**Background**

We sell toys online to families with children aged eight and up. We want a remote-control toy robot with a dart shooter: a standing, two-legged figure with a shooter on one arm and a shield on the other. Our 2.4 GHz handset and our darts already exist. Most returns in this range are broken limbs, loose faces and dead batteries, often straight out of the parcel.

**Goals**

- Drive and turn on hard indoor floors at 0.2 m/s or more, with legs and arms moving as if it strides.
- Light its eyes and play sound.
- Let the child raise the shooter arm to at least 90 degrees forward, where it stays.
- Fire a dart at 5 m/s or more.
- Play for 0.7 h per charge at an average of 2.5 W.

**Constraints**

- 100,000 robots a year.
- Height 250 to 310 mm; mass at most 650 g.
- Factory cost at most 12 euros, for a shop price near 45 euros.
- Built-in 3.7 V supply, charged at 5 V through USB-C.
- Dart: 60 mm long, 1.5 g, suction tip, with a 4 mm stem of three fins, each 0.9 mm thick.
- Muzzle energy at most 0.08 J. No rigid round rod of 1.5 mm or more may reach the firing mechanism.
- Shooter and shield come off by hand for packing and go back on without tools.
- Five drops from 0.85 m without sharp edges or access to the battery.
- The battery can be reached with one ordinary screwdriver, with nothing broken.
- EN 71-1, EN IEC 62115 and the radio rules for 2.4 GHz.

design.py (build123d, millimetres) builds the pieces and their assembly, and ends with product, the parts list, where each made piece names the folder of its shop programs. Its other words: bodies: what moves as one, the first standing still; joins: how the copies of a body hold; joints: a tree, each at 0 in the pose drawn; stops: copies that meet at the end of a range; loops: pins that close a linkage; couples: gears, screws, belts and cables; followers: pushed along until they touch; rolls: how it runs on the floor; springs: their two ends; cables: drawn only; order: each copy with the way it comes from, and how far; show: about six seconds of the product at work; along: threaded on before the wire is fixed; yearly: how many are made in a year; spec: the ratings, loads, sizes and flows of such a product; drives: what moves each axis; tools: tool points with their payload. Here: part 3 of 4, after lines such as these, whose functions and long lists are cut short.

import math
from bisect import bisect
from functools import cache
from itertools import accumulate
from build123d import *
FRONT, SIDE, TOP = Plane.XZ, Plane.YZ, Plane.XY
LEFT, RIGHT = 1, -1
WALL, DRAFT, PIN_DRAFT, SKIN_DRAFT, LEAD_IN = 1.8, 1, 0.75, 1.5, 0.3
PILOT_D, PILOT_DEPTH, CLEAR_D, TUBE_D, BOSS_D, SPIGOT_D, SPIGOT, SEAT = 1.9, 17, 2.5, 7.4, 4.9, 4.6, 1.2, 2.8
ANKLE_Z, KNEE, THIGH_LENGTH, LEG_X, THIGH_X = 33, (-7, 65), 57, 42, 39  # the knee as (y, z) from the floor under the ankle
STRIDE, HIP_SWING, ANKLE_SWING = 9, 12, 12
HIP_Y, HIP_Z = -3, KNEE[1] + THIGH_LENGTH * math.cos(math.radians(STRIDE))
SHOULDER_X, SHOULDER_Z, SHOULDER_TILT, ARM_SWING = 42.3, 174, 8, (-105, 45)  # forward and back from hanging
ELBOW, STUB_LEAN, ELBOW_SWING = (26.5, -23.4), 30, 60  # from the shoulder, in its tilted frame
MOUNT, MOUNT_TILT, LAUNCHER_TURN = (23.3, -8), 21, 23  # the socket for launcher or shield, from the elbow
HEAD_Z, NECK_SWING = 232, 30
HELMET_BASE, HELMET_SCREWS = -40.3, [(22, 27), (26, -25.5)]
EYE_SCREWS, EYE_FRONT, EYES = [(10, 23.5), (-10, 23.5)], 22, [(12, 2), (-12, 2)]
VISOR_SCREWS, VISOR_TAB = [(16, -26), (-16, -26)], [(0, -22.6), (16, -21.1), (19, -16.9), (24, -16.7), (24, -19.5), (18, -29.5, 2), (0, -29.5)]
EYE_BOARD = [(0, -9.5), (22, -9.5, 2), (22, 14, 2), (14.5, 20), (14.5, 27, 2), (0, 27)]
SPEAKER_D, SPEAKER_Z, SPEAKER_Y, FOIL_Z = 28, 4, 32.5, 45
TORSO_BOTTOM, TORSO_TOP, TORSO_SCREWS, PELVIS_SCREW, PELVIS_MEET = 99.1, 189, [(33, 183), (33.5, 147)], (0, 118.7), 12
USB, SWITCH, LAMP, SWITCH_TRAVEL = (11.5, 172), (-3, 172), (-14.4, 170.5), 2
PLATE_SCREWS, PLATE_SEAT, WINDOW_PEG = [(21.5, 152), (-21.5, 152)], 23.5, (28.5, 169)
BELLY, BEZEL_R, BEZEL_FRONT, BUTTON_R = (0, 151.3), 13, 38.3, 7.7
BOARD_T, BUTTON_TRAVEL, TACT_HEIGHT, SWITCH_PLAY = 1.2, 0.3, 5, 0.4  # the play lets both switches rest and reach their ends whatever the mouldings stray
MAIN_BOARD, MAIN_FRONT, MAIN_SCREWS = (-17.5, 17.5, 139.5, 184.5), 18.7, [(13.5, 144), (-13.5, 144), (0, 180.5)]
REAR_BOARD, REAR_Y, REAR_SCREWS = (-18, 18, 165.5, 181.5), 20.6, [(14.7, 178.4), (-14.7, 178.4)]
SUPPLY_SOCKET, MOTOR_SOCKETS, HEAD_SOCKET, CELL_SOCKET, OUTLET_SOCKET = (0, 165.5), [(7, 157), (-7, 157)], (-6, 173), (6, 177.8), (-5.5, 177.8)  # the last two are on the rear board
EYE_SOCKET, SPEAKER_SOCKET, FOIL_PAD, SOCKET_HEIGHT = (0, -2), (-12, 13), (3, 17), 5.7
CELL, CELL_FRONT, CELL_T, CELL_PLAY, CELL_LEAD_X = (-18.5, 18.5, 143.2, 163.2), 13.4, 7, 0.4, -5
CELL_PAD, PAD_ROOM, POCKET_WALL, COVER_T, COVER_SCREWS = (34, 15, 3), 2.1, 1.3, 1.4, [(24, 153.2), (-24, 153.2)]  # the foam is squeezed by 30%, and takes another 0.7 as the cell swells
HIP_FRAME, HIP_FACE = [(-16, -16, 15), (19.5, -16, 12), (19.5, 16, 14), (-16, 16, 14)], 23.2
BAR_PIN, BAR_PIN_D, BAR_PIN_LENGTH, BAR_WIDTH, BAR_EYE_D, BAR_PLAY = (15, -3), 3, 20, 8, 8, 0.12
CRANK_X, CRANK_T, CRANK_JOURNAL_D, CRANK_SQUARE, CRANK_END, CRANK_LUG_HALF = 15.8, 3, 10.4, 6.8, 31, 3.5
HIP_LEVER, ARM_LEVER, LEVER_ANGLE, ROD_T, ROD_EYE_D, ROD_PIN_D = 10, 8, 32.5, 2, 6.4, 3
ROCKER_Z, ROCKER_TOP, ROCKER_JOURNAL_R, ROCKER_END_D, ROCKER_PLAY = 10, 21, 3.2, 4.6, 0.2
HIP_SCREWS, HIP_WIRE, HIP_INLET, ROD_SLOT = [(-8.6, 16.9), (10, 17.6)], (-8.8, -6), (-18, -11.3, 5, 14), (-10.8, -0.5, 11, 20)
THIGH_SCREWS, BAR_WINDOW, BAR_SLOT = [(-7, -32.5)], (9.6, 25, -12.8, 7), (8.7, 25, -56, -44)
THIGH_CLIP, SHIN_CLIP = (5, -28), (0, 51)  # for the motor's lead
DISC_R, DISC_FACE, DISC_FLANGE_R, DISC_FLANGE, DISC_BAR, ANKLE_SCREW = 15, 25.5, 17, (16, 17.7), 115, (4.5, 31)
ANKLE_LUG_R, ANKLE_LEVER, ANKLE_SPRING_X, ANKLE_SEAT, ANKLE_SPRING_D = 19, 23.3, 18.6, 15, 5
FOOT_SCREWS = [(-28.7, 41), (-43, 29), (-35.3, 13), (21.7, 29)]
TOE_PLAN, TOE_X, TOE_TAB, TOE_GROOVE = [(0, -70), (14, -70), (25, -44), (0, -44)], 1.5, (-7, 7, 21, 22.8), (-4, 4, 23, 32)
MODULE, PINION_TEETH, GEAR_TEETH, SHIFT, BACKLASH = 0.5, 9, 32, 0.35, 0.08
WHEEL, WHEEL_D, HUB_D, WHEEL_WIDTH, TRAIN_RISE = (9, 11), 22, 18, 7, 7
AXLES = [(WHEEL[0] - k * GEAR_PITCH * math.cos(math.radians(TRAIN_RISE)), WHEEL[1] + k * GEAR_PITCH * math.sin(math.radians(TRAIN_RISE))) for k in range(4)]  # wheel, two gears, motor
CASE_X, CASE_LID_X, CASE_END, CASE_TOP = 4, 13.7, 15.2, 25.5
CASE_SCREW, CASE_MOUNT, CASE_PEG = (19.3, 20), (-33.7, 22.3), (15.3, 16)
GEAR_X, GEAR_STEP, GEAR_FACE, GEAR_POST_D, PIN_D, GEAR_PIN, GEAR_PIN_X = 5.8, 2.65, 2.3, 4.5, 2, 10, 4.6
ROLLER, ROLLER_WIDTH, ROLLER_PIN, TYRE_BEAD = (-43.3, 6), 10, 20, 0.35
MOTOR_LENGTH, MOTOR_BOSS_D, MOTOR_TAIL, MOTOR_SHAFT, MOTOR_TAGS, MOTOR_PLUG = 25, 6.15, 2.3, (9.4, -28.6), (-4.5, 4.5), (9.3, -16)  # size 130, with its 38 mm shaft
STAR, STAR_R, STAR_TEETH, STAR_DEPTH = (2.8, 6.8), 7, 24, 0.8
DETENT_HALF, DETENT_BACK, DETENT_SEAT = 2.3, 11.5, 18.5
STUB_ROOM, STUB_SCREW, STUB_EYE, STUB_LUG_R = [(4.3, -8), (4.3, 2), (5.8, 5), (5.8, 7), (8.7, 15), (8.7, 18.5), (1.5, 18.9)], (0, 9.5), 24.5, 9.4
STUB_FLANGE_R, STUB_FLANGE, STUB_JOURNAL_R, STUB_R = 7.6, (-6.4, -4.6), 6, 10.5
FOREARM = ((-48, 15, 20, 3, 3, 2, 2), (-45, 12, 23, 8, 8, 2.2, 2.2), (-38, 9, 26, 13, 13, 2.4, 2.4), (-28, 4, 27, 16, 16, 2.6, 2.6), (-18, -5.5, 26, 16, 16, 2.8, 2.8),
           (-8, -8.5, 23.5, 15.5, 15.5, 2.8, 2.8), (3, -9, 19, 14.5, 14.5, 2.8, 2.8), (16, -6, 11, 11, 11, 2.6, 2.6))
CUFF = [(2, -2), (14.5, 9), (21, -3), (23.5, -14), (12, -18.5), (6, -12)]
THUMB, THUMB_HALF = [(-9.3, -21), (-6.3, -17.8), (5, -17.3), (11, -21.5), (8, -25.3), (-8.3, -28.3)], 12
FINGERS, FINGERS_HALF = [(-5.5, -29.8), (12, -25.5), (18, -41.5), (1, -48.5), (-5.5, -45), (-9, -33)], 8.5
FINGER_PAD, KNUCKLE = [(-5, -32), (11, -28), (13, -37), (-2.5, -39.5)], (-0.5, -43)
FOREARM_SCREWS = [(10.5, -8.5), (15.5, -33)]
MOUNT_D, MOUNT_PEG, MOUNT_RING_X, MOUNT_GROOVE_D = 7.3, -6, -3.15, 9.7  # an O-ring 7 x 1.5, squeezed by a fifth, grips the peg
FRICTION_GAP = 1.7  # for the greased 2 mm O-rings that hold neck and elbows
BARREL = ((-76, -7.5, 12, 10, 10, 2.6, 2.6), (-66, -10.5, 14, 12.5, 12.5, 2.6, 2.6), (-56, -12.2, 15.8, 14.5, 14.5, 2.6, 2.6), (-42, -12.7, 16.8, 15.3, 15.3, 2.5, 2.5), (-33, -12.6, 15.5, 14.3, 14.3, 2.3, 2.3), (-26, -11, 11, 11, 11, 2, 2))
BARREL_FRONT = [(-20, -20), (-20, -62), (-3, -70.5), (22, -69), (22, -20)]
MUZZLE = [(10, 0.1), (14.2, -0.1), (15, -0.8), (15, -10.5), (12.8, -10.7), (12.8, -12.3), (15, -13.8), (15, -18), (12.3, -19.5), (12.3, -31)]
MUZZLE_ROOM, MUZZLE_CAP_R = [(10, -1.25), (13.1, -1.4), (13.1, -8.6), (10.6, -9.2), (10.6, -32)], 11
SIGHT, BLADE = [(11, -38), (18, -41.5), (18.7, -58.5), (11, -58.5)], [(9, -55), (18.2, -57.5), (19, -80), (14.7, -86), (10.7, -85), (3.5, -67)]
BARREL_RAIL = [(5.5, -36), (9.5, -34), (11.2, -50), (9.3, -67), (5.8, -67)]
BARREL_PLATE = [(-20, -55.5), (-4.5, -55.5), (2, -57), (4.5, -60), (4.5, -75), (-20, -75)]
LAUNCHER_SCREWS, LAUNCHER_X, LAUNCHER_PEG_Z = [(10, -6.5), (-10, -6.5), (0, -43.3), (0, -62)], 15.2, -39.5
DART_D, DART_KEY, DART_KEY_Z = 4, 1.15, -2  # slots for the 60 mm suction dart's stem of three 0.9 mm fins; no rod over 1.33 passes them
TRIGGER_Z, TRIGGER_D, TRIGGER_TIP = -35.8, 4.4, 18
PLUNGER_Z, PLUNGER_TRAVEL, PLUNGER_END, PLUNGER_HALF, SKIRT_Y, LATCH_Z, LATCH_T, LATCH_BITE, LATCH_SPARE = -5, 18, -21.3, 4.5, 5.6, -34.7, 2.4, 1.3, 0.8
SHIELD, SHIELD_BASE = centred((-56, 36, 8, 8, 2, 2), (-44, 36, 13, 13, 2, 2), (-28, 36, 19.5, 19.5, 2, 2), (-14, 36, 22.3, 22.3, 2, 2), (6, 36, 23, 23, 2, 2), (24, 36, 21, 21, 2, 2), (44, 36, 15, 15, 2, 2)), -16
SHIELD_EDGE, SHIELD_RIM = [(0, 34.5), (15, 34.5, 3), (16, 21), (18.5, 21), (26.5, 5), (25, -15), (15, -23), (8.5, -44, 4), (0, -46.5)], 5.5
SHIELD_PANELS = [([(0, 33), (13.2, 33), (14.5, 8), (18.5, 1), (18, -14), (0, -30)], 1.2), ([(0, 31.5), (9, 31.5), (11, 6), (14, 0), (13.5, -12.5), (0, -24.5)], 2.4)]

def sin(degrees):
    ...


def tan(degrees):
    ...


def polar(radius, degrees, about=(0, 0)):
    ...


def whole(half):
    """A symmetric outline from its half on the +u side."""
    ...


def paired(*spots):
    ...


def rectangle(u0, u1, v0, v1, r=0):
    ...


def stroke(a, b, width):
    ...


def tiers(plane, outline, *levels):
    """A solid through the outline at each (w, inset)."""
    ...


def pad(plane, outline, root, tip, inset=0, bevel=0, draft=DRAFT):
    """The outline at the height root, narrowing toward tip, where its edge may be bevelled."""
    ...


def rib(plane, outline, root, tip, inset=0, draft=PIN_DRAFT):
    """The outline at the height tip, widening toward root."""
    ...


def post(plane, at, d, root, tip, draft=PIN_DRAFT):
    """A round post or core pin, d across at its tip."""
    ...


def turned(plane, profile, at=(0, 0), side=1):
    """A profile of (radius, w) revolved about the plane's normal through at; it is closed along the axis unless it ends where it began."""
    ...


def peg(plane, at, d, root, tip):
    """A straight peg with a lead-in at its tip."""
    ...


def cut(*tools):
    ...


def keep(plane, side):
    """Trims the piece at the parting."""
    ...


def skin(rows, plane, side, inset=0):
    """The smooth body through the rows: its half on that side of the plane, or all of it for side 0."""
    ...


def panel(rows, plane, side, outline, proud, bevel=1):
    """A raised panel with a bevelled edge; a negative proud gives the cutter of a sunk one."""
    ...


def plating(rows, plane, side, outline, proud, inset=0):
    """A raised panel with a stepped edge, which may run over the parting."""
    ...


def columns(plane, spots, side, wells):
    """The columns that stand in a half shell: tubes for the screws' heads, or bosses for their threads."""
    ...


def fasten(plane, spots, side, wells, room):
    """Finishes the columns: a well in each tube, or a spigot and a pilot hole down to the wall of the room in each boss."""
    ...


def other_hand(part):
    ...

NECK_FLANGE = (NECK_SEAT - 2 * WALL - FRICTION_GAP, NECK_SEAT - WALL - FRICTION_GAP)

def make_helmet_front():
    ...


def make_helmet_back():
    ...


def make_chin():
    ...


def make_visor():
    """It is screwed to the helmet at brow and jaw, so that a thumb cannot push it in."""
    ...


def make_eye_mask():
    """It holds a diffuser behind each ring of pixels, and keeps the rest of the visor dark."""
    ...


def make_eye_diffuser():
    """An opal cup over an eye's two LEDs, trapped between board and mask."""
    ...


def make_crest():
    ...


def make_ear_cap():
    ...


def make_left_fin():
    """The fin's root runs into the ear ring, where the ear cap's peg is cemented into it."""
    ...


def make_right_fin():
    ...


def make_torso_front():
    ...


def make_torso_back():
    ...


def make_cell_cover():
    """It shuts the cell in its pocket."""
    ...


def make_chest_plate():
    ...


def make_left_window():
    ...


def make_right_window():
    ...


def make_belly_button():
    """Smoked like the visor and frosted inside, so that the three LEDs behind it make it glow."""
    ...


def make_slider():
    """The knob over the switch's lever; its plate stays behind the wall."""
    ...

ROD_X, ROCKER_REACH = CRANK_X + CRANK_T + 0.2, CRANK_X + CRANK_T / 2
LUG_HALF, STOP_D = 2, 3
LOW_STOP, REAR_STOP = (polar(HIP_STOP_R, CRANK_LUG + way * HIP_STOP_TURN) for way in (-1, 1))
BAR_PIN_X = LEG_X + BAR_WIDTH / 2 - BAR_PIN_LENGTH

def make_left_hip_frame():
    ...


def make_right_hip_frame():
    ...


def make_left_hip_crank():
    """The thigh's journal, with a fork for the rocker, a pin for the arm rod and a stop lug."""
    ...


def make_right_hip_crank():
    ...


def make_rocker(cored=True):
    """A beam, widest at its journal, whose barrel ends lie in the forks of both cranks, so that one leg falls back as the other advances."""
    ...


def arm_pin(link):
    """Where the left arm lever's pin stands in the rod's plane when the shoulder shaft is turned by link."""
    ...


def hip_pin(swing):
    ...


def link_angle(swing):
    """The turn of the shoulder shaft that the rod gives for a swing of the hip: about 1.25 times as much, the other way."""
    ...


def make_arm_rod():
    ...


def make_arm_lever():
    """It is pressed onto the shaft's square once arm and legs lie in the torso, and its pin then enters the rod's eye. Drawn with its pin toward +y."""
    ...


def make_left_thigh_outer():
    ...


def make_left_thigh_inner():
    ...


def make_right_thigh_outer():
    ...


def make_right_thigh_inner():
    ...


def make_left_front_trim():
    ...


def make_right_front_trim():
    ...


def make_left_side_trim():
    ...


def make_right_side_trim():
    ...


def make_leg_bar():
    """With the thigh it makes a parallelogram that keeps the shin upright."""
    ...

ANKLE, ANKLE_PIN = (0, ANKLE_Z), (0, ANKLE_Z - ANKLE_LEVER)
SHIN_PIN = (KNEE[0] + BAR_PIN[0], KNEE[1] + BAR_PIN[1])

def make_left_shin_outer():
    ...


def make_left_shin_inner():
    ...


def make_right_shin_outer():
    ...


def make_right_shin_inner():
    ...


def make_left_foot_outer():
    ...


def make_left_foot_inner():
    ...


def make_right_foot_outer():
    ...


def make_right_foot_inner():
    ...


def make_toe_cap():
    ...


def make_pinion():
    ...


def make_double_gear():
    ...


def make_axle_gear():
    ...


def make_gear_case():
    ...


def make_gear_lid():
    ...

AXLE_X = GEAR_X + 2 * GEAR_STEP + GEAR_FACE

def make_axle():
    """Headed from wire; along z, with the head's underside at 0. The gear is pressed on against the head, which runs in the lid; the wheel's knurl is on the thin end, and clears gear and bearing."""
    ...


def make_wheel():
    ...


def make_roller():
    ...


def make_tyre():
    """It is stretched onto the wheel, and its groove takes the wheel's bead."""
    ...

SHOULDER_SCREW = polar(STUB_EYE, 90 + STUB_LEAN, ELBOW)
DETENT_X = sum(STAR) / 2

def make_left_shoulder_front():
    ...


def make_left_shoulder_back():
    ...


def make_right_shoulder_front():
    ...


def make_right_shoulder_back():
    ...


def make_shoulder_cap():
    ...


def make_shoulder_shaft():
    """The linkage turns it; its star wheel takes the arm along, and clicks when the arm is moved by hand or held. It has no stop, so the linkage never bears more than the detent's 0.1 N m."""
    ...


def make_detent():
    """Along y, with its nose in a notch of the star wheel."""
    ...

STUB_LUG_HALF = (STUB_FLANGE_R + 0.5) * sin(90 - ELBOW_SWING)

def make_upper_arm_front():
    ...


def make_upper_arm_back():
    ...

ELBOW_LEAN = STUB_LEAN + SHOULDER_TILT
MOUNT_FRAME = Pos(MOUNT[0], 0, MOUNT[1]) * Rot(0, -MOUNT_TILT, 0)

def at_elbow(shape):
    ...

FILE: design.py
@cache
def forearm_form(side, inset=0):
    body = skin(FOREARM, FRONT, side, inset) & pad(FRONT, [polar(40, ELBOW_LEAN), polar(-40, ELBOW_LEAN), (-30, -60), (40, -60)], -2 * side, 30 * side, inset, draft=0.7)
    fist = [pad(FRONT, outline, -(0.5 + inset) * side, (half - inset) * side, inset, bevel=bevel - inset / 2) for outline, half, bevel in ((THUMB, THUMB_HALF, 2), (FINGERS, FINGERS_HALF, 1.3))]
    return body.fuse(*fist)


def forearm_notches():
    """Holes on the seam: the elbow's bearing, and the socket that launcher or shield is pushed into."""
    r, groove = MOUNT_D / 2 + 0.12, MOUNT_GROOVE_D / 2
    socket = [(r, MOUNT_PEG - 1), (r, MOUNT_RING_X - 0.95), (groove, MOUNT_RING_X - 0.9), (groove, MOUNT_RING_X + 0.9), (r, MOUNT_RING_X + 0.95), (r, 3)]
    return [at_elbow(post(TOP, (0, 0), 2 * STUB_JOURNAL_R + 0.3, -4, 3, 0)), turned(SIDE, socket).moved(MOUNT_FRAME)]


@cache
def forearm_half(side):
    room = forearm_form(side, WALL)
    stop = rectangle(STUB_LUG_HALF, STUB_LUG_HALF + 2.4, STUB_FLANGE[0], -1) if side > 0 else rectangle(-STUB_LUG_R - 1.1, -STUB_FLANGE_R - 0.5, STUB_FLANGE[0], -1)
    stands = columns(FRONT, FOREARM_SCREWS, side, side < 0) + [at_elbow(rib(FRONT, outline, 30 * side, tip, draft=0.5)) for outline, tip in ((rectangle(-8.5, 8.5, STUB_FLANGE[1] + FRICTION_GAP, 1), -3 * side), (stop, 6.9 if side > 0 else 3))]
    stands += [rib(FRONT, rectangle(MOUNT_RING_X - 2.1, 3, -6.2, 6.2), 30 * side, -3 * side, draft=0.5).moved(MOUNT_FRAME)]
    with BuildPart() as forearm:
        add(forearm_form(side))
        add(panel(FOREARM, FRONT, side, CUFF, 0.7, 0.7))
        add([pad(FRONT, FINGER_PAD, (FINGERS_HALF - 1.5) * side, (FINGERS_HALF + 2) * side, bevel=1.4), turned(FRONT, [(4, 6), (3.9, FINGERS_HALF + 0.6), (3.3, FINGERS_HALF + 1.2), (2.3, FINGERS_HALF + 1.2), (2, FINGERS_HALF + 0.6)], KNUCKLE, side)])
        cut(room.cut(*stands))
        keep(FRONT, side)
        cut(*forearm_notches())
        fasten(FRONT, FOREARM_SCREWS, side, side < 0, room)
    return forearm.part


def make_left_forearm_front():
    return forearm_half(1)


def make_left_forearm_back():
    return forearm_half(-1)


def make_right_forearm_front():
    return other_hand(forearm_half(1))


def make_right_forearm_back():
    return other_hand(forearm_half(-1))


# ---------------------------------------------------------------- Launcher and shield

MOUNT_PROFILE = [(MOUNT_D / 2 - 0.55, MOUNT_PEG), (MOUNT_D / 2 - 0.03, MOUNT_PEG + 1), (MOUNT_D / 2, MOUNT_RING_X), (MOUNT_D / 2 + 0.03, 0.25), (4.3, 0.3)]  # peg and shoulder
ROD_HALF = (1.2, 2.1)
LATCH_SEAT, LATCH_BACK, LATCH_FRONT = 12.3, 4.2, 7.4
DART_SEAT, TRIGGER_TRAVEL = LATCH_Z + LATCH_T / 2 + 1.55, LATCH_BITE + LATCH_SPARE


@cache
def launcher_form(side, inset=0):
    body = skin(BARREL, FRONT, side, inset) if inset else skin(BARREL, FRONT, side) + plating(BARREL, FRONT, side, BARREL_PLATE, 0.8)
    body &= pad(FRONT, BARREL_FRONT, -2 * side, 30 * side, inset)
    muzzle = turned(TOP, MUZZLE_ROOM if inset else MUZZLE)
    return body.fuse(muzzle, *[pad(FRONT, outline, -(0.4 + inset) * side, (half - inset) * side, inset, bevel=2 - inset * 0.8) for outline, half in ((SIGHT, 6.2), (BLADE, 5))])


def muzzle_hole():
    return post(TOP, (0, 0), 2 * MUZZLE_CAP_R + 0.2, -2, 3, 0)

def launcher_half(side):
    """The half on side 1 faces the robot's back and has the button; the other has the screw wells. Each has half of the peg."""
    room, slot, guide = launcher_form(side, WALL), LATCH_T / 2 + 0.15, PLUNGER_HALF + 0.25
    walls = [rectangle(way * 2.6, way * 6.2, LATCH_Z - slot - 1.4, LATCH_Z - slot) for way in (1, -1)] + [rectangle(way * guide, way * (guide + 1.25), PLUNGER_Z - 0.3, DART_SEAT - 0.7) for way in (1, -1)]
    walls += [rectangle(way * 2.5, way * 6.2, LATCH_Z + slot, DART_SEAT) for way in (1, -1)]
    stands = columns(FRONT, LAUNCHER_SCREWS, side, side < 0) + [rib(FRONT, outline, 20 * side, -3 * side, draft=0.5) for outline in walls]  # guides, seats and stops
    stands += [rib(FRONT, rectangle(-0.7, 0.7, PLUNGER_Z - 0.3, DART_SEAT - 0.7), 20 * side, (SKIRT_Y + 0.2) * side)]
    if side > 0:
        stands += [rib(FRONT, rectangle(-3.2, 3.2, LATCH_Z + slot + 0.03, DART_SEAT - 0.03), 20, ROD_HALF[1] + 0.2, draft=0.5)]
        stands += [rib(FRONT, rectangle(-3.5, 3.5, TRIGGER_Z - 3.5, DART_SEAT - 0.7, 0.6), 20, LATCH_FRONT + 0.05)]
    else:
        stands += [rib(FRONT, rectangle(-3, 3, LATCH_Z - 2.3, LATCH_Z + 2), -20, -LATCH_SEAT)]
        stands += [rib(FRONT, rectangle(math.copysign(PLUNGER_HALF + 1, x), x, z - 3.2, z + 2.4), -20, 3) for x, z in LAUNCHER_SCREWS[:2]]
    mount = turned(SIDE, [(r, x - LAUNCHER_X) for r, x in MOUNT_PROFILE] + [(4.45, -11.3)], (0, LAUNCHER_PEG_Z))
    with BuildPart() as launcher:
        add(launcher_form(side))
        add([panel(BARREL, FRONT, side, BARREL_RAIL, 1.6, 0.7), mount])
        cut(*[rib(FRONT, stroke((x - 1.7 * side, -17.1), (x + 1.7 * side, -14.7), 1.3), 16 * side, 5 * side) - post(TOP, (0, 0), 2 * MUZZLE[2][0] - 1.8, -10, -20, 0) for x in (-9, -4.5, 0, 4.5, 9)])
        cut(room.cut(*stands))
        keep(FRONT, side)
        cut(muzzle_hole())
        if side > 0:
            cut(post(FRONT, (0, TRIGGER_Z), TRIGGER_D + 0.3, 20, LATCH_FRONT - 0.3, 0.5))
        fasten(FRONT, LAUNCHER_SCREWS, side, side < 0, room)
    return launcher.part


def make_launcher_back():
    return launcher_half(1)


def make_launcher_front():
    return launcher_half(-1)


def make_muzzle_cap():
    """Its boss guides the dart, and carries the O-ring that the plunger lands on. Behind the round mouth only three slots go on, so that nothing but the dart's finned stem can cock the plunger."""
    guide = DART_D / 2 + 0.15
    with BuildPart() as cap:
        with BuildSketch(Plane.XZ):
            Polygon((guide + 0.6, 0), (4.2, 0), (4.6, -0.7), (9, -0.7), (9.4, -0.1), (MUZZLE_CAP_R, -0.1), (MUZZLE_CAP_R, -1.45), (12.8, -1.45), (12.8, -2.6), (5, -2.6),
                    (4.9, PLUNGER_Z + 1.5), (3.66, PLUNGER_Z + 1.5), (3.65, PLUNGER_Z + 0.5), (0, PLUNGER_Z + 0.5), (0, DART_KEY_Z - 0.6), (guide, DART_KEY_Z), (guide, -0.6), align=None)
        revolve(axis=Axis.Z)
        with BuildSketch():
            with PolarLocations(0, 3):
                Rectangle(guide - 0.1, DART_KEY, align=(Align.MIN, Align.CENTER))
        extrude(amount=PLUNGER_Z, mode=Mode.SUBTRACT)
    return cap.part


def make_plunger():
    """The dart pushes it in until the barb of its tail has passed the latch; two skirts guide it and stop it on the spring's seat."""
    notch, edge, skirt = LATCH_Z + PLUNGER_TRAVEL, ROD_HALF[1], DART_SEAT + PLUNGER_TRAVEL + 0.1
    barb, neck = notch - LATCH_T / 2 - LATCH_SPARE, notch + LATCH_T / 2 + 0.5
    head = whole([(0, PLUNGER_Z), (SKIRT_Y, PLUNGER_Z), (SKIRT_Y, skirt), (SKIRT_Y - 1.3, skirt), (SKIRT_Y - 1.3, PLUNGER_Z - 2), (0, PLUNGER_Z - 2)])
    with BuildPart() as plunger:
        with BuildSketch(SIDE):
            Polygon((-edge, PLUNGER_Z - 1), (-edge, PLUNGER_END + 1.6), (1 - edge, PLUNGER_END), (edge - LATCH_BITE - 0.4, PLUNGER_END), (edge, barb - 0.5), (edge, barb),
                    (edge - LATCH_BITE, barb), (edge - LATCH_BITE, neck), (edge, neck + LATCH_BITE), (edge, PLUNGER_Z - 1), align=None)
        extrude(amount=ROD_HALF[0], both=True)
        add(tiers(SIDE, head, (-PLUNGER_HALF, 0.05), (0, 0), (PLUNGER_HALF, 0.05)))
    return plunger.part


def make_trigger():
    """A frame for the plunger's tail, whose far bar is the latch; the button is on one end, and the spring's peg, which is also its stop, on the other."""
    bar, top, window = ROD_HALF[1] - LATCH_BITE, LATCH_T / 2, 2.3
    with BuildPart() as trigger:
        with BuildSketch():
            with Locations((0, (LATCH_BACK - LATCH_FRONT) / 2)):
                RectangleRounded(2 * PLUNGER_HALF, LATCH_BACK + LATCH_FRONT, 0.8)
            Polygon(*[p[:2] for p in rectangle(-window, window, -ROD_HALF[1] - TRIGGER_TRAVEL - 0.3, bar)], align=None, mode=Mode.SUBTRACT)
        extrude(amount=top, both=True)
        with BuildSketch(SIDE):
            Polygon((bar, top), (bar, top - 1.2), (bar + 1.1, top), align=None)  # lead-in
        extrude(amount=window, both=True, mode=Mode.SUBTRACT)
        add(turned(FRONT, [(TRIGGER_D / 2, LATCH_FRONT - 1.5), (TRIGGER_D / 2, TRIGGER_TIP - 0.5), (TRIGGER_D / 2 - 0.5, TRIGGER_TIP)], (0, TRIGGER_Z - LATCH_Z)))
        add(peg(FRONT, (0, 0), 2, 1 - LATCH_BACK, TRIGGER_TRAVEL + 0.05 - LATCH_SEAT))
    return trigger.part


SHIELD_PLANE = SIDE.offset(SHIELD_BASE)


def shield_form(inset):
    return pad(SHIELD_PLANE, whole(SHIELD_EDGE), 2, 32, inset, draft=1.5) & skin(SHIELD, SHIELD_PLANE, 1, inset)


def make_shield():
    with BuildPart() as shield:
        add(shield_form(0))
        for outline, proud in SHIELD_PANELS:
            add(panel(SHIELD, SHIELD_PLANE, 1, whole(outline), proud))
        cut(skin(SHIELD, SHIELD_PLANE, 1, SHIELD_RIM), shield_form(1.6))
        add(turned(SIDE, MOUNT_PROFILE + [(4.4, 6.2)]))
        cut(post(SIDE, (0, 0), 4, MOUNT_PEG - 1, 6))
    return shield.part


# ---------------------------------------------------------------- Boards, springs and bought parts


def board(outline, holes):
    with BuildPart() as bare:
        add(pad(TOP, outline, 0, BOARD_T, draft=0))
        with Locations(*holes):
            Hole(CLEAR_D / 2)
    return bare.part


def make_main_board():
    return board(rectangle(*MAIN_BOARD, 2), MAIN_SCREWS)


def make_rear_board():
    return board(rectangle(*REAR_BOARD, 1), REAR_SCREWS)


def make_eye_board():
    return board(whole(EYE_BOARD), EYE_SCREWS)


def coil(name):
    outer, wire, _, _, fitted = SPRINGS[name]
    with BuildPart() as spring:
        with BuildSketch():
            Circle(outer / 2)
            Circle(outer / 2 - wire, mode=Mode.SUBTRACT)
        extrude(amount=fitted)
    return spring.part


SPRINGS = {  # outside diameter, wire, active coils, free length, fitted length
    "ankle": (ANKLE_SPRING_D, 0.5, 9, 18.3, ANKLE_SEAT - LUG_HALF),
    "detent": (4, 0.5, 4, 9.2, DETENT_SEAT - DETENT_BACK),
    "trigger": (3.4, 0.3, 7, 11, round(LATCH_SEAT - LATCH_BACK, 2)),
    "dart": (8, 0.5, 6, 29.5, round(PLUNGER_Z - 2 - DART_SEAT - 0.05, 2)),
}


def make_ankle_spring():
    return coil("ankle")


def make_detent_spring():
    return coil("detent")


def make_trigger_spring():
    return coil("trigger")


def make_dart_spring():
    return coil("dart")


def make_screw(length):
    """Pan-head tapping screw 2.3."""
    with BuildPart() as screw:
        with BuildSketch(Plane.XZ):
            Polygon((0, -length), (0.25, -length), (1.15, 1.84 - length), (1.15, 0), (2.2, 0), (2.2, 1.1), (1.45, 1.9), (0, 1.9), align=None)
        revolve(axis=Axis.Z)
        with BuildSketch(Plane.XY.offset(1.9)):
            Rectangle(2.2, 0.5)
            Rectangle(0.5, 2.2)
        extrude(amount=-0.8, mode=Mode.SUBTRACT)
    return screw.part


def make_pin(d, length):
    with BuildPart() as pin:
        Cylinder(d / 2, length, align=(Align.CENTER, Align.CENTER, Align.MIN))
        chamfer(pin.edges().filter_by(GeomType.CIRCLE), 0.2)
    return pin.part


def make_o_ring(inside, cord):
    with BuildPart() as o_ring:
        Torus((inside + cord) / 2, cord / 2)
    return o_ring.part


def make_motor():
    """Size 130, along z from its front face, with the flats toward y and a small board on its tags."""
    board_y, plug_z = MOTOR_PLUG
    with BuildPart() as motor:
        with BuildSketch():
            Circle(10)
            Rectangle(20, 15, mode=Mode.INTERSECT)
        extrude(amount=-MOTOR_LENGTH)
        add([post(TOP, (0, 0), 10, -MOTOR_LENGTH, -MOTOR_LENGTH - MOTOR_TAIL, 0), post(TOP, (0, 0), MOTOR_BOSS_D, 0, 1.6, 0)])
        add([pad(TOP, rectangle(x - 1, x + 1, 7, 8.8), -23.2, -22.8, draft=0) for x in MOTOR_TAGS])
        add(pad(TOP, rectangle(-5.6, 5.6, board_y - 1, board_y), -24, plug_z + 3, draft=0))
        cut(post(TOP, (0, 0), PIN_D + 0.06, 2, -30, 0), post(TOP, (0, 0), 13, -3, -18, 0))
    return motor.part


def make_rotor():
    with BuildPart() as rotor:
        add([post(TOP, (0, 0), PIN_D, *MOTOR_SHAFT, 0), post(TOP, (0, 0), 12.6, -3.1, -17.9, 0)])
    return rotor.part


def make_cell():
    with BuildPart() as cell:
        Box(CELL[1] - CELL[0], CELL_T, CELL[3] - CELL[2])
        fillet(cell.edges().filter_by(Axis.X), 1.5)
    return cell.part


def make_speaker():
    """Along z, with its face on z = 0."""
    with BuildPart() as speaker:
        add(turned(TOP, [(SPEAKER_D / 2, 0), (SPEAKER_D / 2, 2.2), (9, 3), (7, 3), (7, 5)]))
    return speaker.part


def slab(length, width, height, base=0):
    return Solid.make_box(length, width, height, Plane((-length / 2, -width / 2, base)))


def make_cell_pad():
    with BuildPart() as foam:
        add(slab(*CELL_PAD))
    return foam.part


def make_foil():
    with BuildPart() as foil:
        add(slab(10.5, 9.5, 0.1))
    return foil.part


def make_socket(ways):
    """A keyed 1.25 mm header with its plug in."""
    with BuildPart() as socket:
        add(slab(1.25 * ways + 1.75, 3.7, 4.7))
        add(slab(1.25 * ways + 1.2, 2.6, SOCKET_HEIGHT))
    return socket.part


def make_usb_socket():
    """Upright USB-C receptacle; the mouth is 8.34 x 2.56."""
    with BuildPart() as socket:
        with BuildSketch():
            SlotOverall(8.94, 3.16)
        extrude(amount=7.5)
        with BuildSketch(Plane.XY.offset(7.5)):
            SlotOverall(8.34, 2.56)
            Rectangle(6.7, 0.7, mode=Mode.SUBTRACT)
        extrude(amount=-6.2, mode=Mode.SUBTRACT)
    return socket.part


def make_switch():
    with BuildPart() as switch:
        add(slab(8.6, 4.4, 4.7))
        cut(slab(2 + SWITCH_TRAVEL, 2.1, 2, 3), slab(4 + SWITCH_TRAVEL, 3.1, 1.1, 2.95))
    return switch.part


def make_switch_lever():
    with BuildPart() as lever:
        add([slab(2, 2, 5.5, 3), slab(4, 3, 1, 3)])
    return lever.part


def make_tact_switch():
    with BuildPart() as switch:
        add(slab(6, 6, 3.6))
        cut(post(TOP, (0, 0), 3.6, 2, 4, 0), post(TOP, (0, 0), 4.6, 2 - BUTTON_TRAVEL, 3, 0))
    return switch.part


def make_tact_plunger():
    with BuildPart() as plunger:
        add([post(TOP, (0, 0), 3.5, 2, TACT_HEIGHT, 0), post(TOP, (0, 0), 4.5, 2, 3, 0)])
    return plunger.part


# ---------------------------------------------------------------- Where the links stand

HANDS = {LEFT: "left", RIGHT: "right"}
ALONG_X, ALONG_Y = Rot(0, 90, 0), Rot(-90, 0, 0)  # they lay a piece's z along +x or +y
HEAD = Pos(0, 0, HEAD_Z)
HIPS = Pos(0, HIP_Y, HIP_Z)
ROCKER_TURN = math.degrees(math.asin(ROCKER_Z * tan(STRIDE) / ROCKER_REACH))
ROCKER = HIPS * Rot(0, 0, ROCKER_TURN)
ARM_NOTCH = {LEFT: 22.5, RIGHT: 37.5}  # from the middle of the star wheel
MAIN, EYE = FRONT.offset(MAIN_FRONT - BOARD_T).location, HEAD * FRONT.offset(EYE_FRONT - 3 - BOARD_T).location
REAR = Plane((0, REAR_Y - BOARD_T, 0), x_dir=(-1, 0, 0), z_dir=(0, 1, 0)).location


def at_hip(hand):
    return HIPS * Rot(-hand * STRIDE, 0, 0)


def at_thigh(hand):
    return at_hip(hand) * Pos(hand * THIGH_X, 0, 0)


def at_bar(hand):
    return HIPS * Pos(hand * LEG_X, *BAR_PIN) * Rot(-hand * STRIDE, 0, 0)


def at_foot(hand):
    return Pos(hand * LEG_X, HIP_Y - hand * THIGH_LENGTH * sin(STRIDE) - KNEE[0], 0)


def at_axle(hand, k, x):
    return at_foot(hand) * Pos(x, *AXLES[k]) * Rot(-TRAIN_RISE, 0, 0)


def at_shoulder(hand):
    return Pos(hand * SHOULDER_X, 0, SHOULDER_Z) * Rot(0, -hand * SHOULDER_TILT, 0) * Rot(link_angle(-hand * STRIDE) - LEVER_ANGLE, 0, 0)


def at_shaft(hand):
    return at_shoulder(hand) * Rot(0, 180 * (hand == RIGHT), 0)


def at_arm(hand):
    return at_shoulder(hand) * Rot(ARM_NOTCH[hand], 0, 0)


def at_stub(hand):
    return at_arm(hand) * Pos(hand * ELBOW[0], 0, ELBOW[1]) * Rot(0, -hand * STUB_LEAN, 0)


def at_forearm(hand):
    return at_stub(hand) * Rot(0, hand * ELBOW_LEAN, 0)


def at_mount(hand):
    return at_forearm(hand) * Pos(hand * MOUNT[0], 0, MOUNT[1]) * Rot(0, -hand * MOUNT_TILT, 0)


def at_motor_plug(hand):
    return at_axle(hand, 3, CASE_X) * ALONG_X * Pos(0, *MOTOR_PLUG) * ALONG_Y


def rod_ends(hand):
    swing = -hand * STRIDE
    return [Vector(hand * (ROD_X + ROD_T / 2), p.Y, p.Z) for p in (hip_pin(swing), arm_pin(link_angle(swing)))]


def at_rod(hand):
    low, high = rod_ends(hand)
    return Plane(low, x_dir=high - low, z_dir=(1, 0, 0)).location


LAUNCHER = at_mount(RIGHT) * Rot(-LAUNCHER_TURN, 0, 0) * Rot(0, 0, 180) * Pos(LAUNCHER_X, 0, -LAUNCHER_PEG_Z)


def seats(frame, plane, spots, w, way=-1):
    """Screws whose heads bear at the height w of a plane, and stand toward way."""
    return [frame * plane.location * Pos(*spot, w) * Rot(180 * (way < 0), 0, 0) for spot in spots]


def under(frame, spot):
    """A part on the underside of a board."""
    return frame * Pos(*spot, 0) * Rot(0, 180, 0)


SCREWS = {
    "helmet": seats(HEAD, FRONT, paired(*HELMET_SCREWS), -SEAT),
    "torso": seats(Location(), FRONT, paired(*TORSO_SCREWS), -SEAT) + seats(Location(), FRONT, [PELVIS_SCREW], PELVIS_MEET - SEAT),
    "plate": seats(Location(), FRONT, PLATE_SCREWS, PLATE_SEAT - 1.6),
    "main": seats(MAIN, TOP, MAIN_SCREWS, 0),
    "rear": seats(REAR, TOP, REAR_SCREWS, 0),
    "cover": seats(Location(), FRONT, COVER_SCREWS, COVER_T - CELL_FRONT, 1),
    "hips": seats(HIPS, SIDE, HIP_SCREWS + [LOW_STOP], SEAT, 1),
    "launcher": seats(LAUNCHER, FRONT, LAUNCHER_SCREWS, -SEAT),
}
for hand, name in HANDS.items():
    SCREWS |= {
        f"{name} thigh": seats(at_thigh(hand), SIDE, THIGH_SCREWS, -hand * SEAT, -hand),
        f"{name} crank": seats(at_hip(hand), SIDE, [(0, 0)], hand * (CRANK_END - 1.6), -hand),
        f"{name} shin": seats(at_foot(hand), SIDE, [KNEE, ANKLE_SCREW], -hand * SEAT, -hand),
        f"{name} foot": seats(at_foot(hand), SIDE, FOOT_SCREWS, -hand * SEAT, -hand),
        f"{name} lid": seats(at_foot(hand), SIDE, [CASE_SCREW], CASE_END, 1),
        f"{name} shoulder": seats(at_arm(hand), FRONT, [(hand * SHOULDER_SCREW[0], SHOULDER_SCREW[1])], -SEAT),
        f"{name} stub": seats(at_stub(hand), FRONT, [STUB_SCREW], -SEAT),
        f"{name} forearm": seats(at_forearm(hand), FRONT, [(hand * x, z) for x, z in FOREARM_SCREWS], -SEAT),
    }
SCREWS["visor"] = seats(HEAD, FRONT, VISOR_SCREWS, EYE_FRONT - 1.5)

if __name__ == "__main__":
    both = (LEFT, RIGHT)
    ear_cap, hub, tyre, roller, axle, motor, rotor = make_ear_cap(), make_wheel(), make_tyre(), make_roller(), make_axle(), make_motor(), make_rotor()
    pinion, double_gear, axle_gear, case, lid, toe_cap, bar = make_pinion(), make_double_gear(), make_axle_gear(), make_gear_case(), make_gear_lid(), make_toe_cap(), make_leg_bar()
    rod, lever, shaft, detent, cap, stub_front, stub_back = make_arm_rod(), make_arm_lever(), make_shoulder_shaft(), make_detent(), make_shoulder_cap(), make_upper_arm_front(), make_upper_arm_back()
    screw, eye_screw, case_screw, gear_pin, roller_pin = make_screw(8), make_screw(10), make_screw(16), make_pin(PIN_D, GEAR_PIN), make_pin(PIN_D, ROLLER_PIN)
    bar_pin, diffuser, supply_socket = make_pin(BAR_PIN_D, BAR_PIN_LENGTH), make_eye_diffuser(), make_socket(4)
    small_socket, wide_socket, elbow_ring, small_ring, ankle_spring, detent_spring = make_socket(2), make_socket(6), make_o_ring(12, 2), make_o_ring(7, 1.5), make_ankle_spring(), make_detent_spring()
    assembly = Compound(children=[
        make_torso_front(),  # Torso front-1
        make_torso_back(),  # Torso back-1
        make_chest_plate(),  # Chest plate-1
        make_left_window(),  # Left window-1
        make_right_window(),  # Right window-1
        Pos(BELLY[0], 0, BELLY[1]) * make_belly_button(),  # Belly button-1
        Pos(SWITCH[0] + SWITCH_TRAVEL / 2, 0, SWITCH[1]) * make_slider(),  # Slider-1
        MAIN * make_main_board(),  # Main board-1
        MAIN * Pos(*BELLY, BOARD_T) * make_tact_switch(),  # Tact switch-1
        MAIN * Pos(*BELLY, BOARD_T) * make_tact_plunger(),  # Tact plunger-1
        REAR * make_rear_board(),  # Rear board-1
        REAR * Pos(-USB[0], USB[1], BOARD_T) * make_usb_socket(),  # USB socket-1
        REAR * Pos(-SWITCH[0], SWITCH[1], BOARD_T) * make_switch(),  # Slide switch-1
        REAR * Pos(-SWITCH[0] - SWITCH_TRAVEL / 2, SWITCH[1], BOARD_T) * make_switch_lever(),  # Switch lever-1
        Pos(0, CELL_FRONT + CELL_T / 2, sum(CELL[2:]) / 2) * make_cell(),  # Cell-1
        Pos(0, CELL_FRONT + CELL_T + PAD_ROOM, sum(CELL[2:]) / 2) * Rot(90, 0, 0) * make_cell_pad(),  # Cell pad-1
        make_cell_cover(),  # Cell cover-1
        *[place * small_socket for place in (*[under(MAIN, spot) for spot in MOTOR_SOCKETS], *map(at_motor_plug, both), under(EYE, SPEAKER_SOCKET))],  # Two-way socket
        under(REAR, CELL_SOCKET) * make_socket(3),  # Three-way socket-1
        *[under(frame, spot) * supply_socket for frame, spot in ((MAIN, SUPPLY_SOCKET), (REAR, OUTLET_SOCKET))],  # Four-way socket
        *[under(frame, spot) * wide_socket for frame, spot in ((MAIN, HEAD_SOCKET), (EYE, EYE_SOCKET))],  # Six-way socket
        HEAD * make_helmet_front(),  # Helmet front-1
        HEAD * make_helmet_back(),  # Helmet back-1
        HEAD * make_visor(),  # Visor-1
        HEAD * make_chin(),  # Chin-1
        HEAD * make_crest(),  # Crest-1
        *[HEAD * Rot(0, 0, turn) * ear_cap for turn in (0, 180)],  # Ear cap
        HEAD * make_left_fin(),  # Left fin-1
        HEAD * make_right_fin(),  # Right fin-1
        HEAD * make_eye_mask(),  # Eye mask-1
        *[HEAD * Pos(x, 0, z) * diffuser for x, z in EYES],  # Eye diffuser
        EYE * make_eye_board(),  # Eye board-1
        HEAD * Pos(0, SPEAKER_Y, SPEAKER_Z) * Rot(90, 0, 0) * make_speaker(),  # Speaker-1
        HEAD * Pos(0, -3.5, FOIL_Z - 0.1) * make_foil(),  # Touch foil-1
        HEAD * Pos(0, 0, NECK_FLANGE[1] + FRICTION_GAP / 2) * make_o_ring(18, 2),  # Neck ring-1
        HIPS * make_left_hip_frame(),  # Left hip frame-1
        HIPS * make_right_hip_frame(),  # Right hip frame-1
        at_hip(LEFT) * make_left_hip_crank(),  # Left hip crank-1
        at_hip(RIGHT) * make_right_hip_crank(),  # Right hip crank-1
        ROCKER * make_rocker(),  # Rocker-1
        *[at_rod(hand) * rod for hand in both],  # Arm rod
        *[at_shaft(hand) * lever for hand in both],  # Arm lever
        *[at_shaft(hand) * shaft for hand in both],  # Shoulder shaft
        at_thigh(LEFT) * make_left_thigh_outer(),  # Left thigh outer-1
        at_thigh(LEFT) * make_left_thigh_inner(),  # Left thigh inner-1
        at_thigh(LEFT) * make_left_front_trim(),  # Left front trim-1
        at_thigh(LEFT) * make_left_side_trim(),  # Left side trim-1
        at_thigh(RIGHT) * make_right_thigh_outer(),  # Right thigh outer-1
        at_thigh(RIGHT) * make_right_thigh_inner(),  # Right thigh inner-1
        at_thigh(RIGHT) * make_right_front_trim(),  # Right front trim-1
        at_thigh(RIGHT) * make_right_side_trim(),  # Right side trim-1
        *[at_bar(hand) * bar for hand in both],  # Leg bar
        *[HIPS * Pos(hand * BAR_PIN_X, *BAR_PIN) * Rot(0, 90 * hand, 0) * bar_pin for hand in both],  # Bar pin
        *[at_foot(hand) * Pos(-BAR_PIN_LENGTH / 2, *SHIN_PIN) * ALONG_X * bar_pin for hand in both],  # Bar pin
        at_foot(LEFT) * make_left_shin_outer(),  # Left shin outer-1
        at_foot(LEFT) * make_left_shin_inner(),  # Left shin inner-1
        at_foot(RIGHT) * make_right_shin_outer(),  # Right shin outer-1
        at_foot(RIGHT) * make_right_shin_inner(),  # Right shin inner-1
        at_foot(LEFT) * make_left_foot_outer(),  # Left foot outer-1
        at_foot(LEFT) * make_left_foot_inner(),  # Left foot inner-1
        at_foot(RIGHT) * make_right_foot_outer(),  # Right foot outer-1
        at_foot(RIGHT) * make_right_foot_inner(),  # Right foot inner-1
        *[at_foot(hand) * Pos(hand * TOE_X, 0, 0) * toe_cap for hand in both],  # Toe cap
        *[at_foot(hand) * Pos(ANKLE_SPRING_X, way * LUG_HALF, ANKLE_PIN[1]) * Rot(-90 * way, 0, 0) * ankle_spring for hand in both for way in (1, -1)],  # Ankle spring
        *[at_foot(hand) * case for hand in both],  # Gear case
        *[at_foot(hand) * lid for hand in both],  # Gear lid
        *[at_axle(hand, 3, CASE_X) * ALONG_X * motor for hand in both],  # Motor
        *[at_axle(hand, 3, CASE_X) * ALONG_X * rotor for hand in both],  # Rotor
        *[at_axle(hand, 3, GEAR_X) * pinion for hand in both],  # Pinion
        *[at_axle(hand, 2 - k, GEAR_X + k * GEAR_STEP) * double_gear for hand in both for k in (0, 1)],  # Double gear
        *[at_axle(hand, k, GEAR_PIN_X) * ALONG_X * gear_pin for hand in both for k in (2, 1)],  # Gear pin
        *[at_axle(hand, 0, GEAR_X + 2 * GEAR_STEP) * axle_gear for hand in both],  # Axle gear
        *[at_axle(hand, 0, AXLE_X) * ALONG_X * axle for hand in both],  # Axle
        *[at_foot(hand) * Pos(0, *WHEEL) * hub for hand in both],  # Wheel
        *[at_foot(hand) * Pos(0, *WHEEL) * tyre for hand in both],  # Tyre
        *[at_foot(hand) * Pos(0, *ROLLER) * roller for hand in both],  # Roller
        *[at_foot(hand) * Pos(-ROLLER_PIN / 2, *ROLLER) * ALONG_X * roller_pin for hand in both],  # Roller pin
        at_arm(LEFT) * make_left_shoulder_front(),  # Left shoulder front-1
        at_arm(LEFT) * make_left_shoulder_back(),  # Left shoulder back-1
        at_arm(RIGHT) * make_right_shoulder_front(),  # Right shoulder front-1
        at_arm(RIGHT) * make_right_shoulder_back(),  # Right shoulder back-1
        *[at_arm(hand) * Rot(0, 0, 180 * (hand == RIGHT)) * cap for hand in both],  # Shoulder cap
        *[at_arm(hand) * Pos(hand * DETENT_X, 0, 0) * detent for hand in both],  # Detent
        *[at_arm(hand) * Pos(hand * DETENT_X, -DETENT_SEAT, 0) * ALONG_Y * detent_spring for hand in both],  # Detent spring
        *[at_stub(hand) * stub_front for hand in both],  # Upper arm front
        *[at_stub(hand) * stub_back for hand in both],  # Upper arm back
        *[at_stub(hand) * Pos(0, 0, STUB_FLANGE[1] + FRICTION_GAP / 2) * elbow_ring for hand in both],  # Elbow ring
        at_forearm(LEFT) * make_left_forearm_front(),  # Left forearm front-1
        at_forearm(LEFT) * make_left_forearm_back(),  # Left forearm back-1
        at_forearm(RIGHT) * make_right_forearm_front(),  # Right forearm front-1
        at_forearm(RIGHT) * make_right_forearm_back(),  # Right forearm back-1
        *[at_mount(hand) * Pos(hand * MOUNT_RING_X, 0, 0) * ALONG_X * small_ring for hand in both],  # Mount ring
        at_mount(LEFT) * make_shield(),  # Shield-1
        LAUNCHER * make_launcher_front(),  # Launcher front-1
        LAUNCHER * make_launcher_back(),  # Launcher back-1
        LAUNCHER * make_muzzle_cap(),  # Muzzle cap-1
        LAUNCHER * Pos(0, 0, PLUNGER_Z + 0.75) * small_ring,  # Bumper ring-1
        LAUNCHER * make_plunger(),  # Plunger-1
        LAUNCHER * Pos(0, 0, PLUNGER_Z - 2 - SPRINGS["dart"][4]) * make_dart_spring(),  # Dart spring-1
        LAUNCHER * Pos(0, 0, LATCH_Z) * make_trigger(),  # Trigger-1
        LAUNCHER * Pos(0, LATCH_BACK, LATCH_Z) * ALONG_Y * make_trigger_spring(),  # Trigger spring-1
        *[place * screw for places in SCREWS.values() for place in places],  # Screw
        *[place * eye_screw for place in seats(EYE, TOP, EYE_SCREWS, 0)],  # Eye board screw
        *[place * case_screw for hand in both for place in seats(at_foot(hand), SIDE, [CASE_MOUNT], CASE_X)],  # Gear case screw
    ])


# ---------------------------------------------------------------- Product

X, Y, Z = Vector(1, 0, 0), Vector(0, 1, 0), Vector(0, 0, 1)
WHITE, BLUE, BLACK, NATURAL = "white plastic", "#1f2280 plastic", "black plastic", "#eeeade plastic"
ACETAL = "acetal (POM)"

STAGE = GEAR_TEETH / PINION_TEETH
SCREW_NUMBERS = dict(zip(SCREWS, accumulate((len(places) for places in SCREWS.values()), initial=1)))


def xyz(vector):
    return [round(size, 3) + 0.0 for size in vector]


def spot(frame, *point):
    return xyz((frame * Pos(*point)).position)


def way(frame, direction):
    return xyz((frame * Pos(direction)).position - frame.position)


def screws(*groups):
    return [f"Screw-{SCREW_NUMBERS[group] + k}" for group in groups for k in range(len(SCREWS[group]))]


def copies(names, number=1):
    return [f"{name}-{number}" for name in names.split(", ")]


def handed(names):
    return ", ".join(f"{hand} {name}" for name in names.split(", ") for hand in ("Left", "Right"))


def made(names, material, finish):
    return {name: {"folder": name.lower().replace(" ", "_"), "material": material, "finish": finish} for name in names.split(", ")}


def bought(names, what, finish, material, *grams):
    return {name: {"bought": what, "finish": finish, "material": material, "grams": mass} for name, mass in zip(names.split(", "), grams)}


def hinge(name, on, moves, frame, point, axis, **more):
    return {"name": name, "type": "hinge", "on": on, "moves": moves, "at": spot(frame, *point), "axis": way(frame, axis), **more}


def slide(name, on, moves, frame, point, axis, travel, **more):
    return hinge(name, on, moves, frame, point, axis, range=travel, **more) | {"type": "slide"}


def put(what, direction=None, travel=40, frame=Location()):
    return {"put": [what] if isinstance(what, str) else what} | ({"from": way(frame, direction), "travel": travel} if direction else {})


def group(name, *steps):
    return {"group": name, "steps": list(steps)}


def sprung(copy, frame, first, second):
    return {"copy": copy, "from": [first[0], spot(frame, *first[1:])], "to": [second[0], spot(frame, *second[1:])]}


def wire(d, colour, *stops):
    """Each stop is a body, a frame, and a point and a direction in that frame."""
    return {"d": d, "finish": f"{colour} plastic", "through": [[body, spot(frame, *point), way(frame, Vector(direction).normalized())] for body, frame, point, direction in stops]}


POLES = ((1, "red"), (-1, "black"))
WORLD, PIN_PITCH, WIRE_D = Location(), 1.25, 0.8
SUPPLY_LOOP = [(5, 9.5, 172, -Z), (3, 9.5, 151, -Z), (2, 6.5, 148, -Y), (1, 3.5, 151, Z), (0, 3.5, 171, Z), (0, 0.5, 174, -Y), (0, -2.5, 171, -Z), (0, -2.5, 155, -Z), (0, -5.5, 152, -Y), (0, -8.5, 155, Z), (0, -8.5, 162, Z)]


def plugged(body, frame, socket, pole, out):
    return body, frame, (socket[0] + pole * PIN_PITCH / 2, socket[1], -SOCKET_HEIGHT), (0, 0, -out)


def leg(hand):
    side, n, out = HANDS[hand], 1 + (hand == RIGHT), X * hand
    name, foot, thigh = side.title(), at_foot(hand), at_thigh(hand)
    gears, pins, springs = ([f"{piece}-{2 * n - k}" for k in (1, 0)] for piece in ("Double gear", "Gear pin", "Ankle spring"))
    geared, plain = (f"{name} foot {half}-1" for half in ("outer", "inner")[::hand])
    halves = {link: copies(f"{name} {link} outer, {name} {link} inner") for link in ("thigh", "shin")}
    first_shin, second_shin = halves["shin"][::hand]
    hip_pin_copy, shin_pin_copy, plug = f"Bar pin-{n}", f"Bar pin-{n + 2}", f"Two-way socket-{n + 2}"
    swing = [hand * STRIDE - HIP_SWING, hand * STRIDE + HIP_SWING]
    through_slot = [xyz(hip_pin(-HIP_SWING) - hip_pin(-hand * STRIDE)), xyz((0, *polar(30, 71)))]
    return {
        "bodies": {
            f"{side} thigh": halves["thigh"] + copies(f"{name} front trim, {name} side trim, {name} hip crank") + screws(f"{side} thigh", f"{side} crank"),
            f"{side} leg bar": [f"Leg bar-{n}"],
            f"{side} shin": [*halves["shin"], shin_pin_copy, *screws(f"{side} shin")],
            f"{side} foot": [geared, plain, *copies("Toe cap, Gear case, Gear lid, Motor, Roller pin, Gear case screw", n), plug, *pins, *springs, *screws(f"{side} foot", f"{side} lid")],
            f"{side} wheel": copies("Axle, Axle gear, Wheel, Tyre", n),
            f"{side} second gear": gears[1:],
            f"{side} first gear": gears[:1],
            f"{side} rotor": copies("Rotor, Pinion", n),
            f"{side} roller": [f"Roller-{n}"],
        },
        "joins": [[f"{name} front trim-1", halves["thigh"][0], "glue"], [f"{name} side trim-1", halves["thigh"][0], "glue"], [f"Toe cap-{n}", geared, "glue"],
                  [hip_pin_copy, f"{name} hip frame-1", "press"], [shin_pin_copy, first_shin, "press"], [plug, f"Motor-{n}", "solder"],
                  *[[*copies(pair, n), "press"] for pair in ("Pinion, Rotor", "Axle gear, Axle", "Wheel, Axle", "Tyre, Wheel")]],
        "joints": [
            hinge(f"{side} hip", "torso", f"{side} thigh", HIPS, (hand * HIP_FACE, 0, 0), X, range=swing, holds_by="load"),  # the foot's drive moves and holds it, through the floor
            hinge(f"{side} knee", f"{side} thigh", f"{side} shin", foot, (0, *KNEE), -X, range=swing),
            hinge(f"{side} leg bar", "torso", f"{side} leg bar", at_bar(hand), (0, 0, 0), X, range=swing),
            hinge(f"{side} ankle", f"{side} shin", f"{side} foot", foot, (0, *ANKLE), X, range=[-ANKLE_SWING, ANKLE_SWING], lifted=True),  # greased; in use the foot stays down and the body rocks
            *[hinge(f"{side} {part}", f"{side} foot", f"{side} {part}", foot, (CASE_X, *axle), X) for part, axle in zip(("wheel", "second gear", "first gear", "rotor"), AXLES)],
            hinge(f"{side} roller", f"{side} foot", f"{side} roller", foot, (0, *ROLLER), X),
        ],
        "stops": [{"joint": f"{side} ankle", "at": angle, "between": [halves["shin"][0], f"{name} foot outer-1"]} for angle in (-ANKLE_SWING, ANKLE_SWING)]
        + [{"joint": f"{side} hip", "at": angle, "between": copies(f"{name} hip crank, {name} hip frame")} for angle in swing],
        "loops": [{"between": [f"{side} leg bar", f"{side} shin"], "at": spot(foot, 0, *SHIN_PIN), "axis": xyz(X)},
                  {"type": "slot", "between": [f"{side} thigh", "rocker"], "at": spot(ROCKER, hand * ROCKER_REACH, 0, ROCKER_Z), "axis": way(at_hip(hand), Vector(1, 0, hand * ROCKER_Z / ROCKER_REACH).normalized()),
                   "along": way(at_hip(hand), Vector(-hand * ROCKER_Z / ROCKER_REACH, 0, 1).normalized())}],  # the rocker's round end both slides and swivels in the fork
        "couples": [{"follows": f"{side} {follower}", "drive": f"{side} {driver}", "ratio": -STAGE, "between": pair} for follower, driver, pair in (
            ("second gear", "wheel", [gears[1], f"Axle gear-{n}"]), ("first gear", "second gear", gears), ("rotor", "first gear", [f"Pinion-{n}", gears[0]]))],
        "springs": [sprung(copy, foot, (f"{side} foot", ANKLE_SPRING_X, end * ANKLE_SEAT, ANKLE_PIN[1]), (f"{side} shin", ANKLE_SPRING_X, end * LUG_HALF, ANKLE_PIN[1])) for copy, end in zip(springs, (1, -1))],
        "drives": [{"joint": f"{side} wheel", "by": copies("Motor, Rotor", n), "rated": 0.03, "peak": 0.06, "speed": 1200}],  # at 0.4 A, and at the bridge's limit of 0.74 A; the tyre slips at about 0.02
        "cables": [wire(WIRE_D, colour, plugged("torso", MAIN, MOTOR_SOCKETS[n - 1], pole, 1),
                        ("torso", HIPS, (hand * 5.5 + pole / 2, -4, 29), -Z), ("torso", HIPS, (hand * 4.5 + pole / 2, -13, 17), (0, -0.2, -1)), ("torso", HIPS, (hand * 4.5 + pole / 2, -12.5, 4), -Z),
                        ("torso", HIPS, (hand * 14, HIP_WIRE[0] + pole / 2, HIP_WIRE[1]), out), ("torso", HIPS, (hand * (HIP_FACE - 1), HIP_WIRE[0] + pole / 2, HIP_WIRE[1]), out),
                        (f"{side} thigh", thigh, (hand * -7, -6.5 + pole / 2, -14), (hand * 0.3, 0.3, -1)), (f"{side} thigh", thigh, (hand * -3.5, THIGH_CLIP[0] + pole * 0.4, THIGH_CLIP[1]), -Z),
                        (f"{side} thigh", thigh, (hand * -3 + pole / 2, 10.8, -48), -Z), (f"{side} shin", foot, (hand * -6 + pole / 2, 3.3, 61), -Z), (f"{side} shin", foot, (2.2, SHIN_CLIP[0] + pole * 0.4, SHIN_CLIP[1]), -Z),
                        (f"{side} shin", foot, (-6 + pole / 2, -3, 38), (-0.5, 0, -1)), (f"{side} foot", foot, (-11 + pole / 2, -1, 22), (0, 0.1, -1)),
                        (f"{side} foot", at_motor_plug(hand), (pole * PIN_PITCH / 2, 0, SOCKET_HEIGHT), -Z)) for pole, colour in POLES],
        "order": [
            group(f"{side} motor", put(copies("Motor, Rotor", n)), put(plug, Z, 8, at_motor_plug(hand)), put(f"Pinion-{n}", X, 12)),
            group(f"{side} wheel", put(f"Wheel-{n}"), put(f"Tyre-{n}", X, 10)),
            group(f"{side} axle", put(f"Axle-{n}"), put(f"Axle gear-{n}", -X, 20)),
            group(f"{side} drive", put(f"Gear case-{n}"), put(pins, X, 15), put(f"@{side} motor", -X, 25), put(gears[0], X, 15), put(gears[1], X, 15), put(f"@{side} axle", X, 25),
                  put(f"Gear lid-{n}", X, 10), put(screws(f"{side} lid"), X, 12), put(f"@{side} wheel", -X, 40)),
            # The motor's lead is pressed into the open inner half's clip, with one plug through the hip's hole and the other end out at the knee.
            group(f"{side} thigh", put(halves["thigh"][1]), put(f"Leg bar-{n}", out), put(halves["thigh"][0], out), put(screws(f"{side} thigh"), -out), put(f"{name} front trim-1", -Y, 15, thigh)),
            group(f"{side} hip", put(f"{name} hip frame-1"), put(hip_pin_copy, out, 25)),
            # Foot and shin are stacked from one side; the lead is laid in the shin's clip and plugged into the motor while both lie open.
            group(f"{side} leg", put(geared), put(first_shin, -X), put(shin_pin_copy, -X), put(springs, -X), put(f"@{side} drive", -X, 60), put(f"Gear case screw-{n}", -X), put(f"@{side} thigh", -X, 60),
                  put(second_shin, -X), put(screws(f"{side} shin"), -out), put(f"Roller pin-{n}", -X), put(f"Roller-{n}", -X), put(plain, -X, 60),
                  put(screws(f"{side} foot"), -out), put(f"Toe cap-{n}", -Y, 20), put(f"@{side} hip", -out), {"put": [f"Arm rod-{n}"], "path": through_slot},
                  put(f"{name} hip crank-1", -out), put(screws(f"{side} crank"), -out)),
        ],
    }


def arm(hand):
    side, n, out = HANDS[hand], 1 + (hand == RIGHT), X * hand
    name, block, stub, forearm = side.title(), at_arm(hand), at_stub(hand), at_forearm(hand)
    shoulder, fist = (copies(f"{name} {link} front, {name} {link} back") for link in ("shoulder", "forearm"))
    low, high = rod_ends(hand)
    lift = [round(end - link_angle(-hand * STRIDE) + LEVER_ANGLE - ARM_NOTCH[hand], 2) for end in ARM_SWING]
    return {
        "bodies": {
            f"{side} arm rod": [f"Arm rod-{n}"],
            f"{side} shoulder shaft": copies("Shoulder shaft, Arm lever", n),
            f"{side} upper arm": shoulder + copies("Shoulder cap, Detent spring, Upper arm front, Upper arm back, Elbow ring", n) + screws(f"{side} shoulder", f"{side} stub"),
            f"{side} detent": [f"Detent-{n}"],
            f"{side} forearm": fist + screws(f"{side} forearm") + [f"Mount ring-{n}"] + ["Shield-1"] * (hand == LEFT),
        },
        "joins": [[f"Shoulder cap-{n}", shoulder[0], "glue"], [*copies("Arm lever, Shoulder shaft", n), "press"]],
        "joints": [
            hinge(f"{side} arm rod", f"{side} thigh", f"{side} arm rod", WORLD, low, X),
            hinge(f"{side} shoulder swing", "torso", f"{side} shoulder shaft", block, (hand * -10, 0, 0), X),
            hinge(f"{side} shoulder", f"{side} shoulder shaft", f"{side} upper arm", block, (hand * DETENT_X, 0, 0), X, range=lift, holds_by=copies("Detent, Shoulder shaft", n)),
            slide(f"{side} detent", f"{side} upper arm", f"{side} detent", block, (hand * DETENT_X, -STAR_R - 2, 0), -Y, [0, STAR_DEPTH]),
            hinge(f"{side} elbow", f"{side} upper arm", f"{side} forearm", stub, (0, 0, 0), Z * hand, range=[0, ELBOW_SWING], holds_by=[f"Elbow ring-{n}", fist[0]]),
        ],
        "stops": [{"joint": f"{side} shoulder", "at": angle, "between": [shoulder[1], half]} for angle, half in zip(lift, copies("Torso front, Torso back"))]
        + [{"joint": f"{side} elbow", "at": angle, "between": [half, f"Upper arm front-{n}"]} for angle, half in zip((0, ELBOW_SWING), fist)],
        "loops": [{"type": "slot", "between": [f"{side} shoulder shaft", f"{side} arm rod"], "at": xyz(high), "axis": xyz(Y), "along": way(block, X)}],  # the rod's loose eye slides and leans on the lever's pin
        "followers": [{"joint": f"{side} detent", "between": copies("Detent, Shoulder shaft", n), "toward": -1}],
        "springs": [sprung(f"Detent spring-{n}", block, (f"{side} upper arm", hand * DETENT_X, -DETENT_SEAT, 0), (f"{side} detent", hand * DETENT_X, -DETENT_BACK, 0))],
        "order": [
            group(f"{side} forearm", put(f"Upper arm front-{n}"), put(f"Upper arm back-{n}", Y, 20, stub), put(screws(f"{side} stub"), Y, 20, stub), put(f"Elbow ring-{n}", -Z, 10, stub),
                  put(fist[0], -Y, 30, forearm), put(f"Mount ring-{n}", Y, 20, forearm), put(fist[1], Y, 30, forearm), put(screws(f"{side} forearm"), Y, 25, forearm)),
            group(f"{side} arm", put(shoulder[0]), put(f"Detent spring-{n}", Y, 25, block), put(f"Detent-{n}", Y, 25, block), put(f"Shoulder shaft-{n}", Y, 20, block), put(f"@{side} forearm", Y, 30, block),
                  put(shoulder[1], Y, 40, block), put(screws(f"{side} shoulder"), Y, 30, block), put(f"Shoulder cap-{n}", Z, 20, block)),
        ],
    }


def gathered(key):
    return [entry for limb in LIMBS for entry in limb.get(key, [])]


LIMBS = [limb(hand) for limb in (leg, arm) for hand in HANDS]
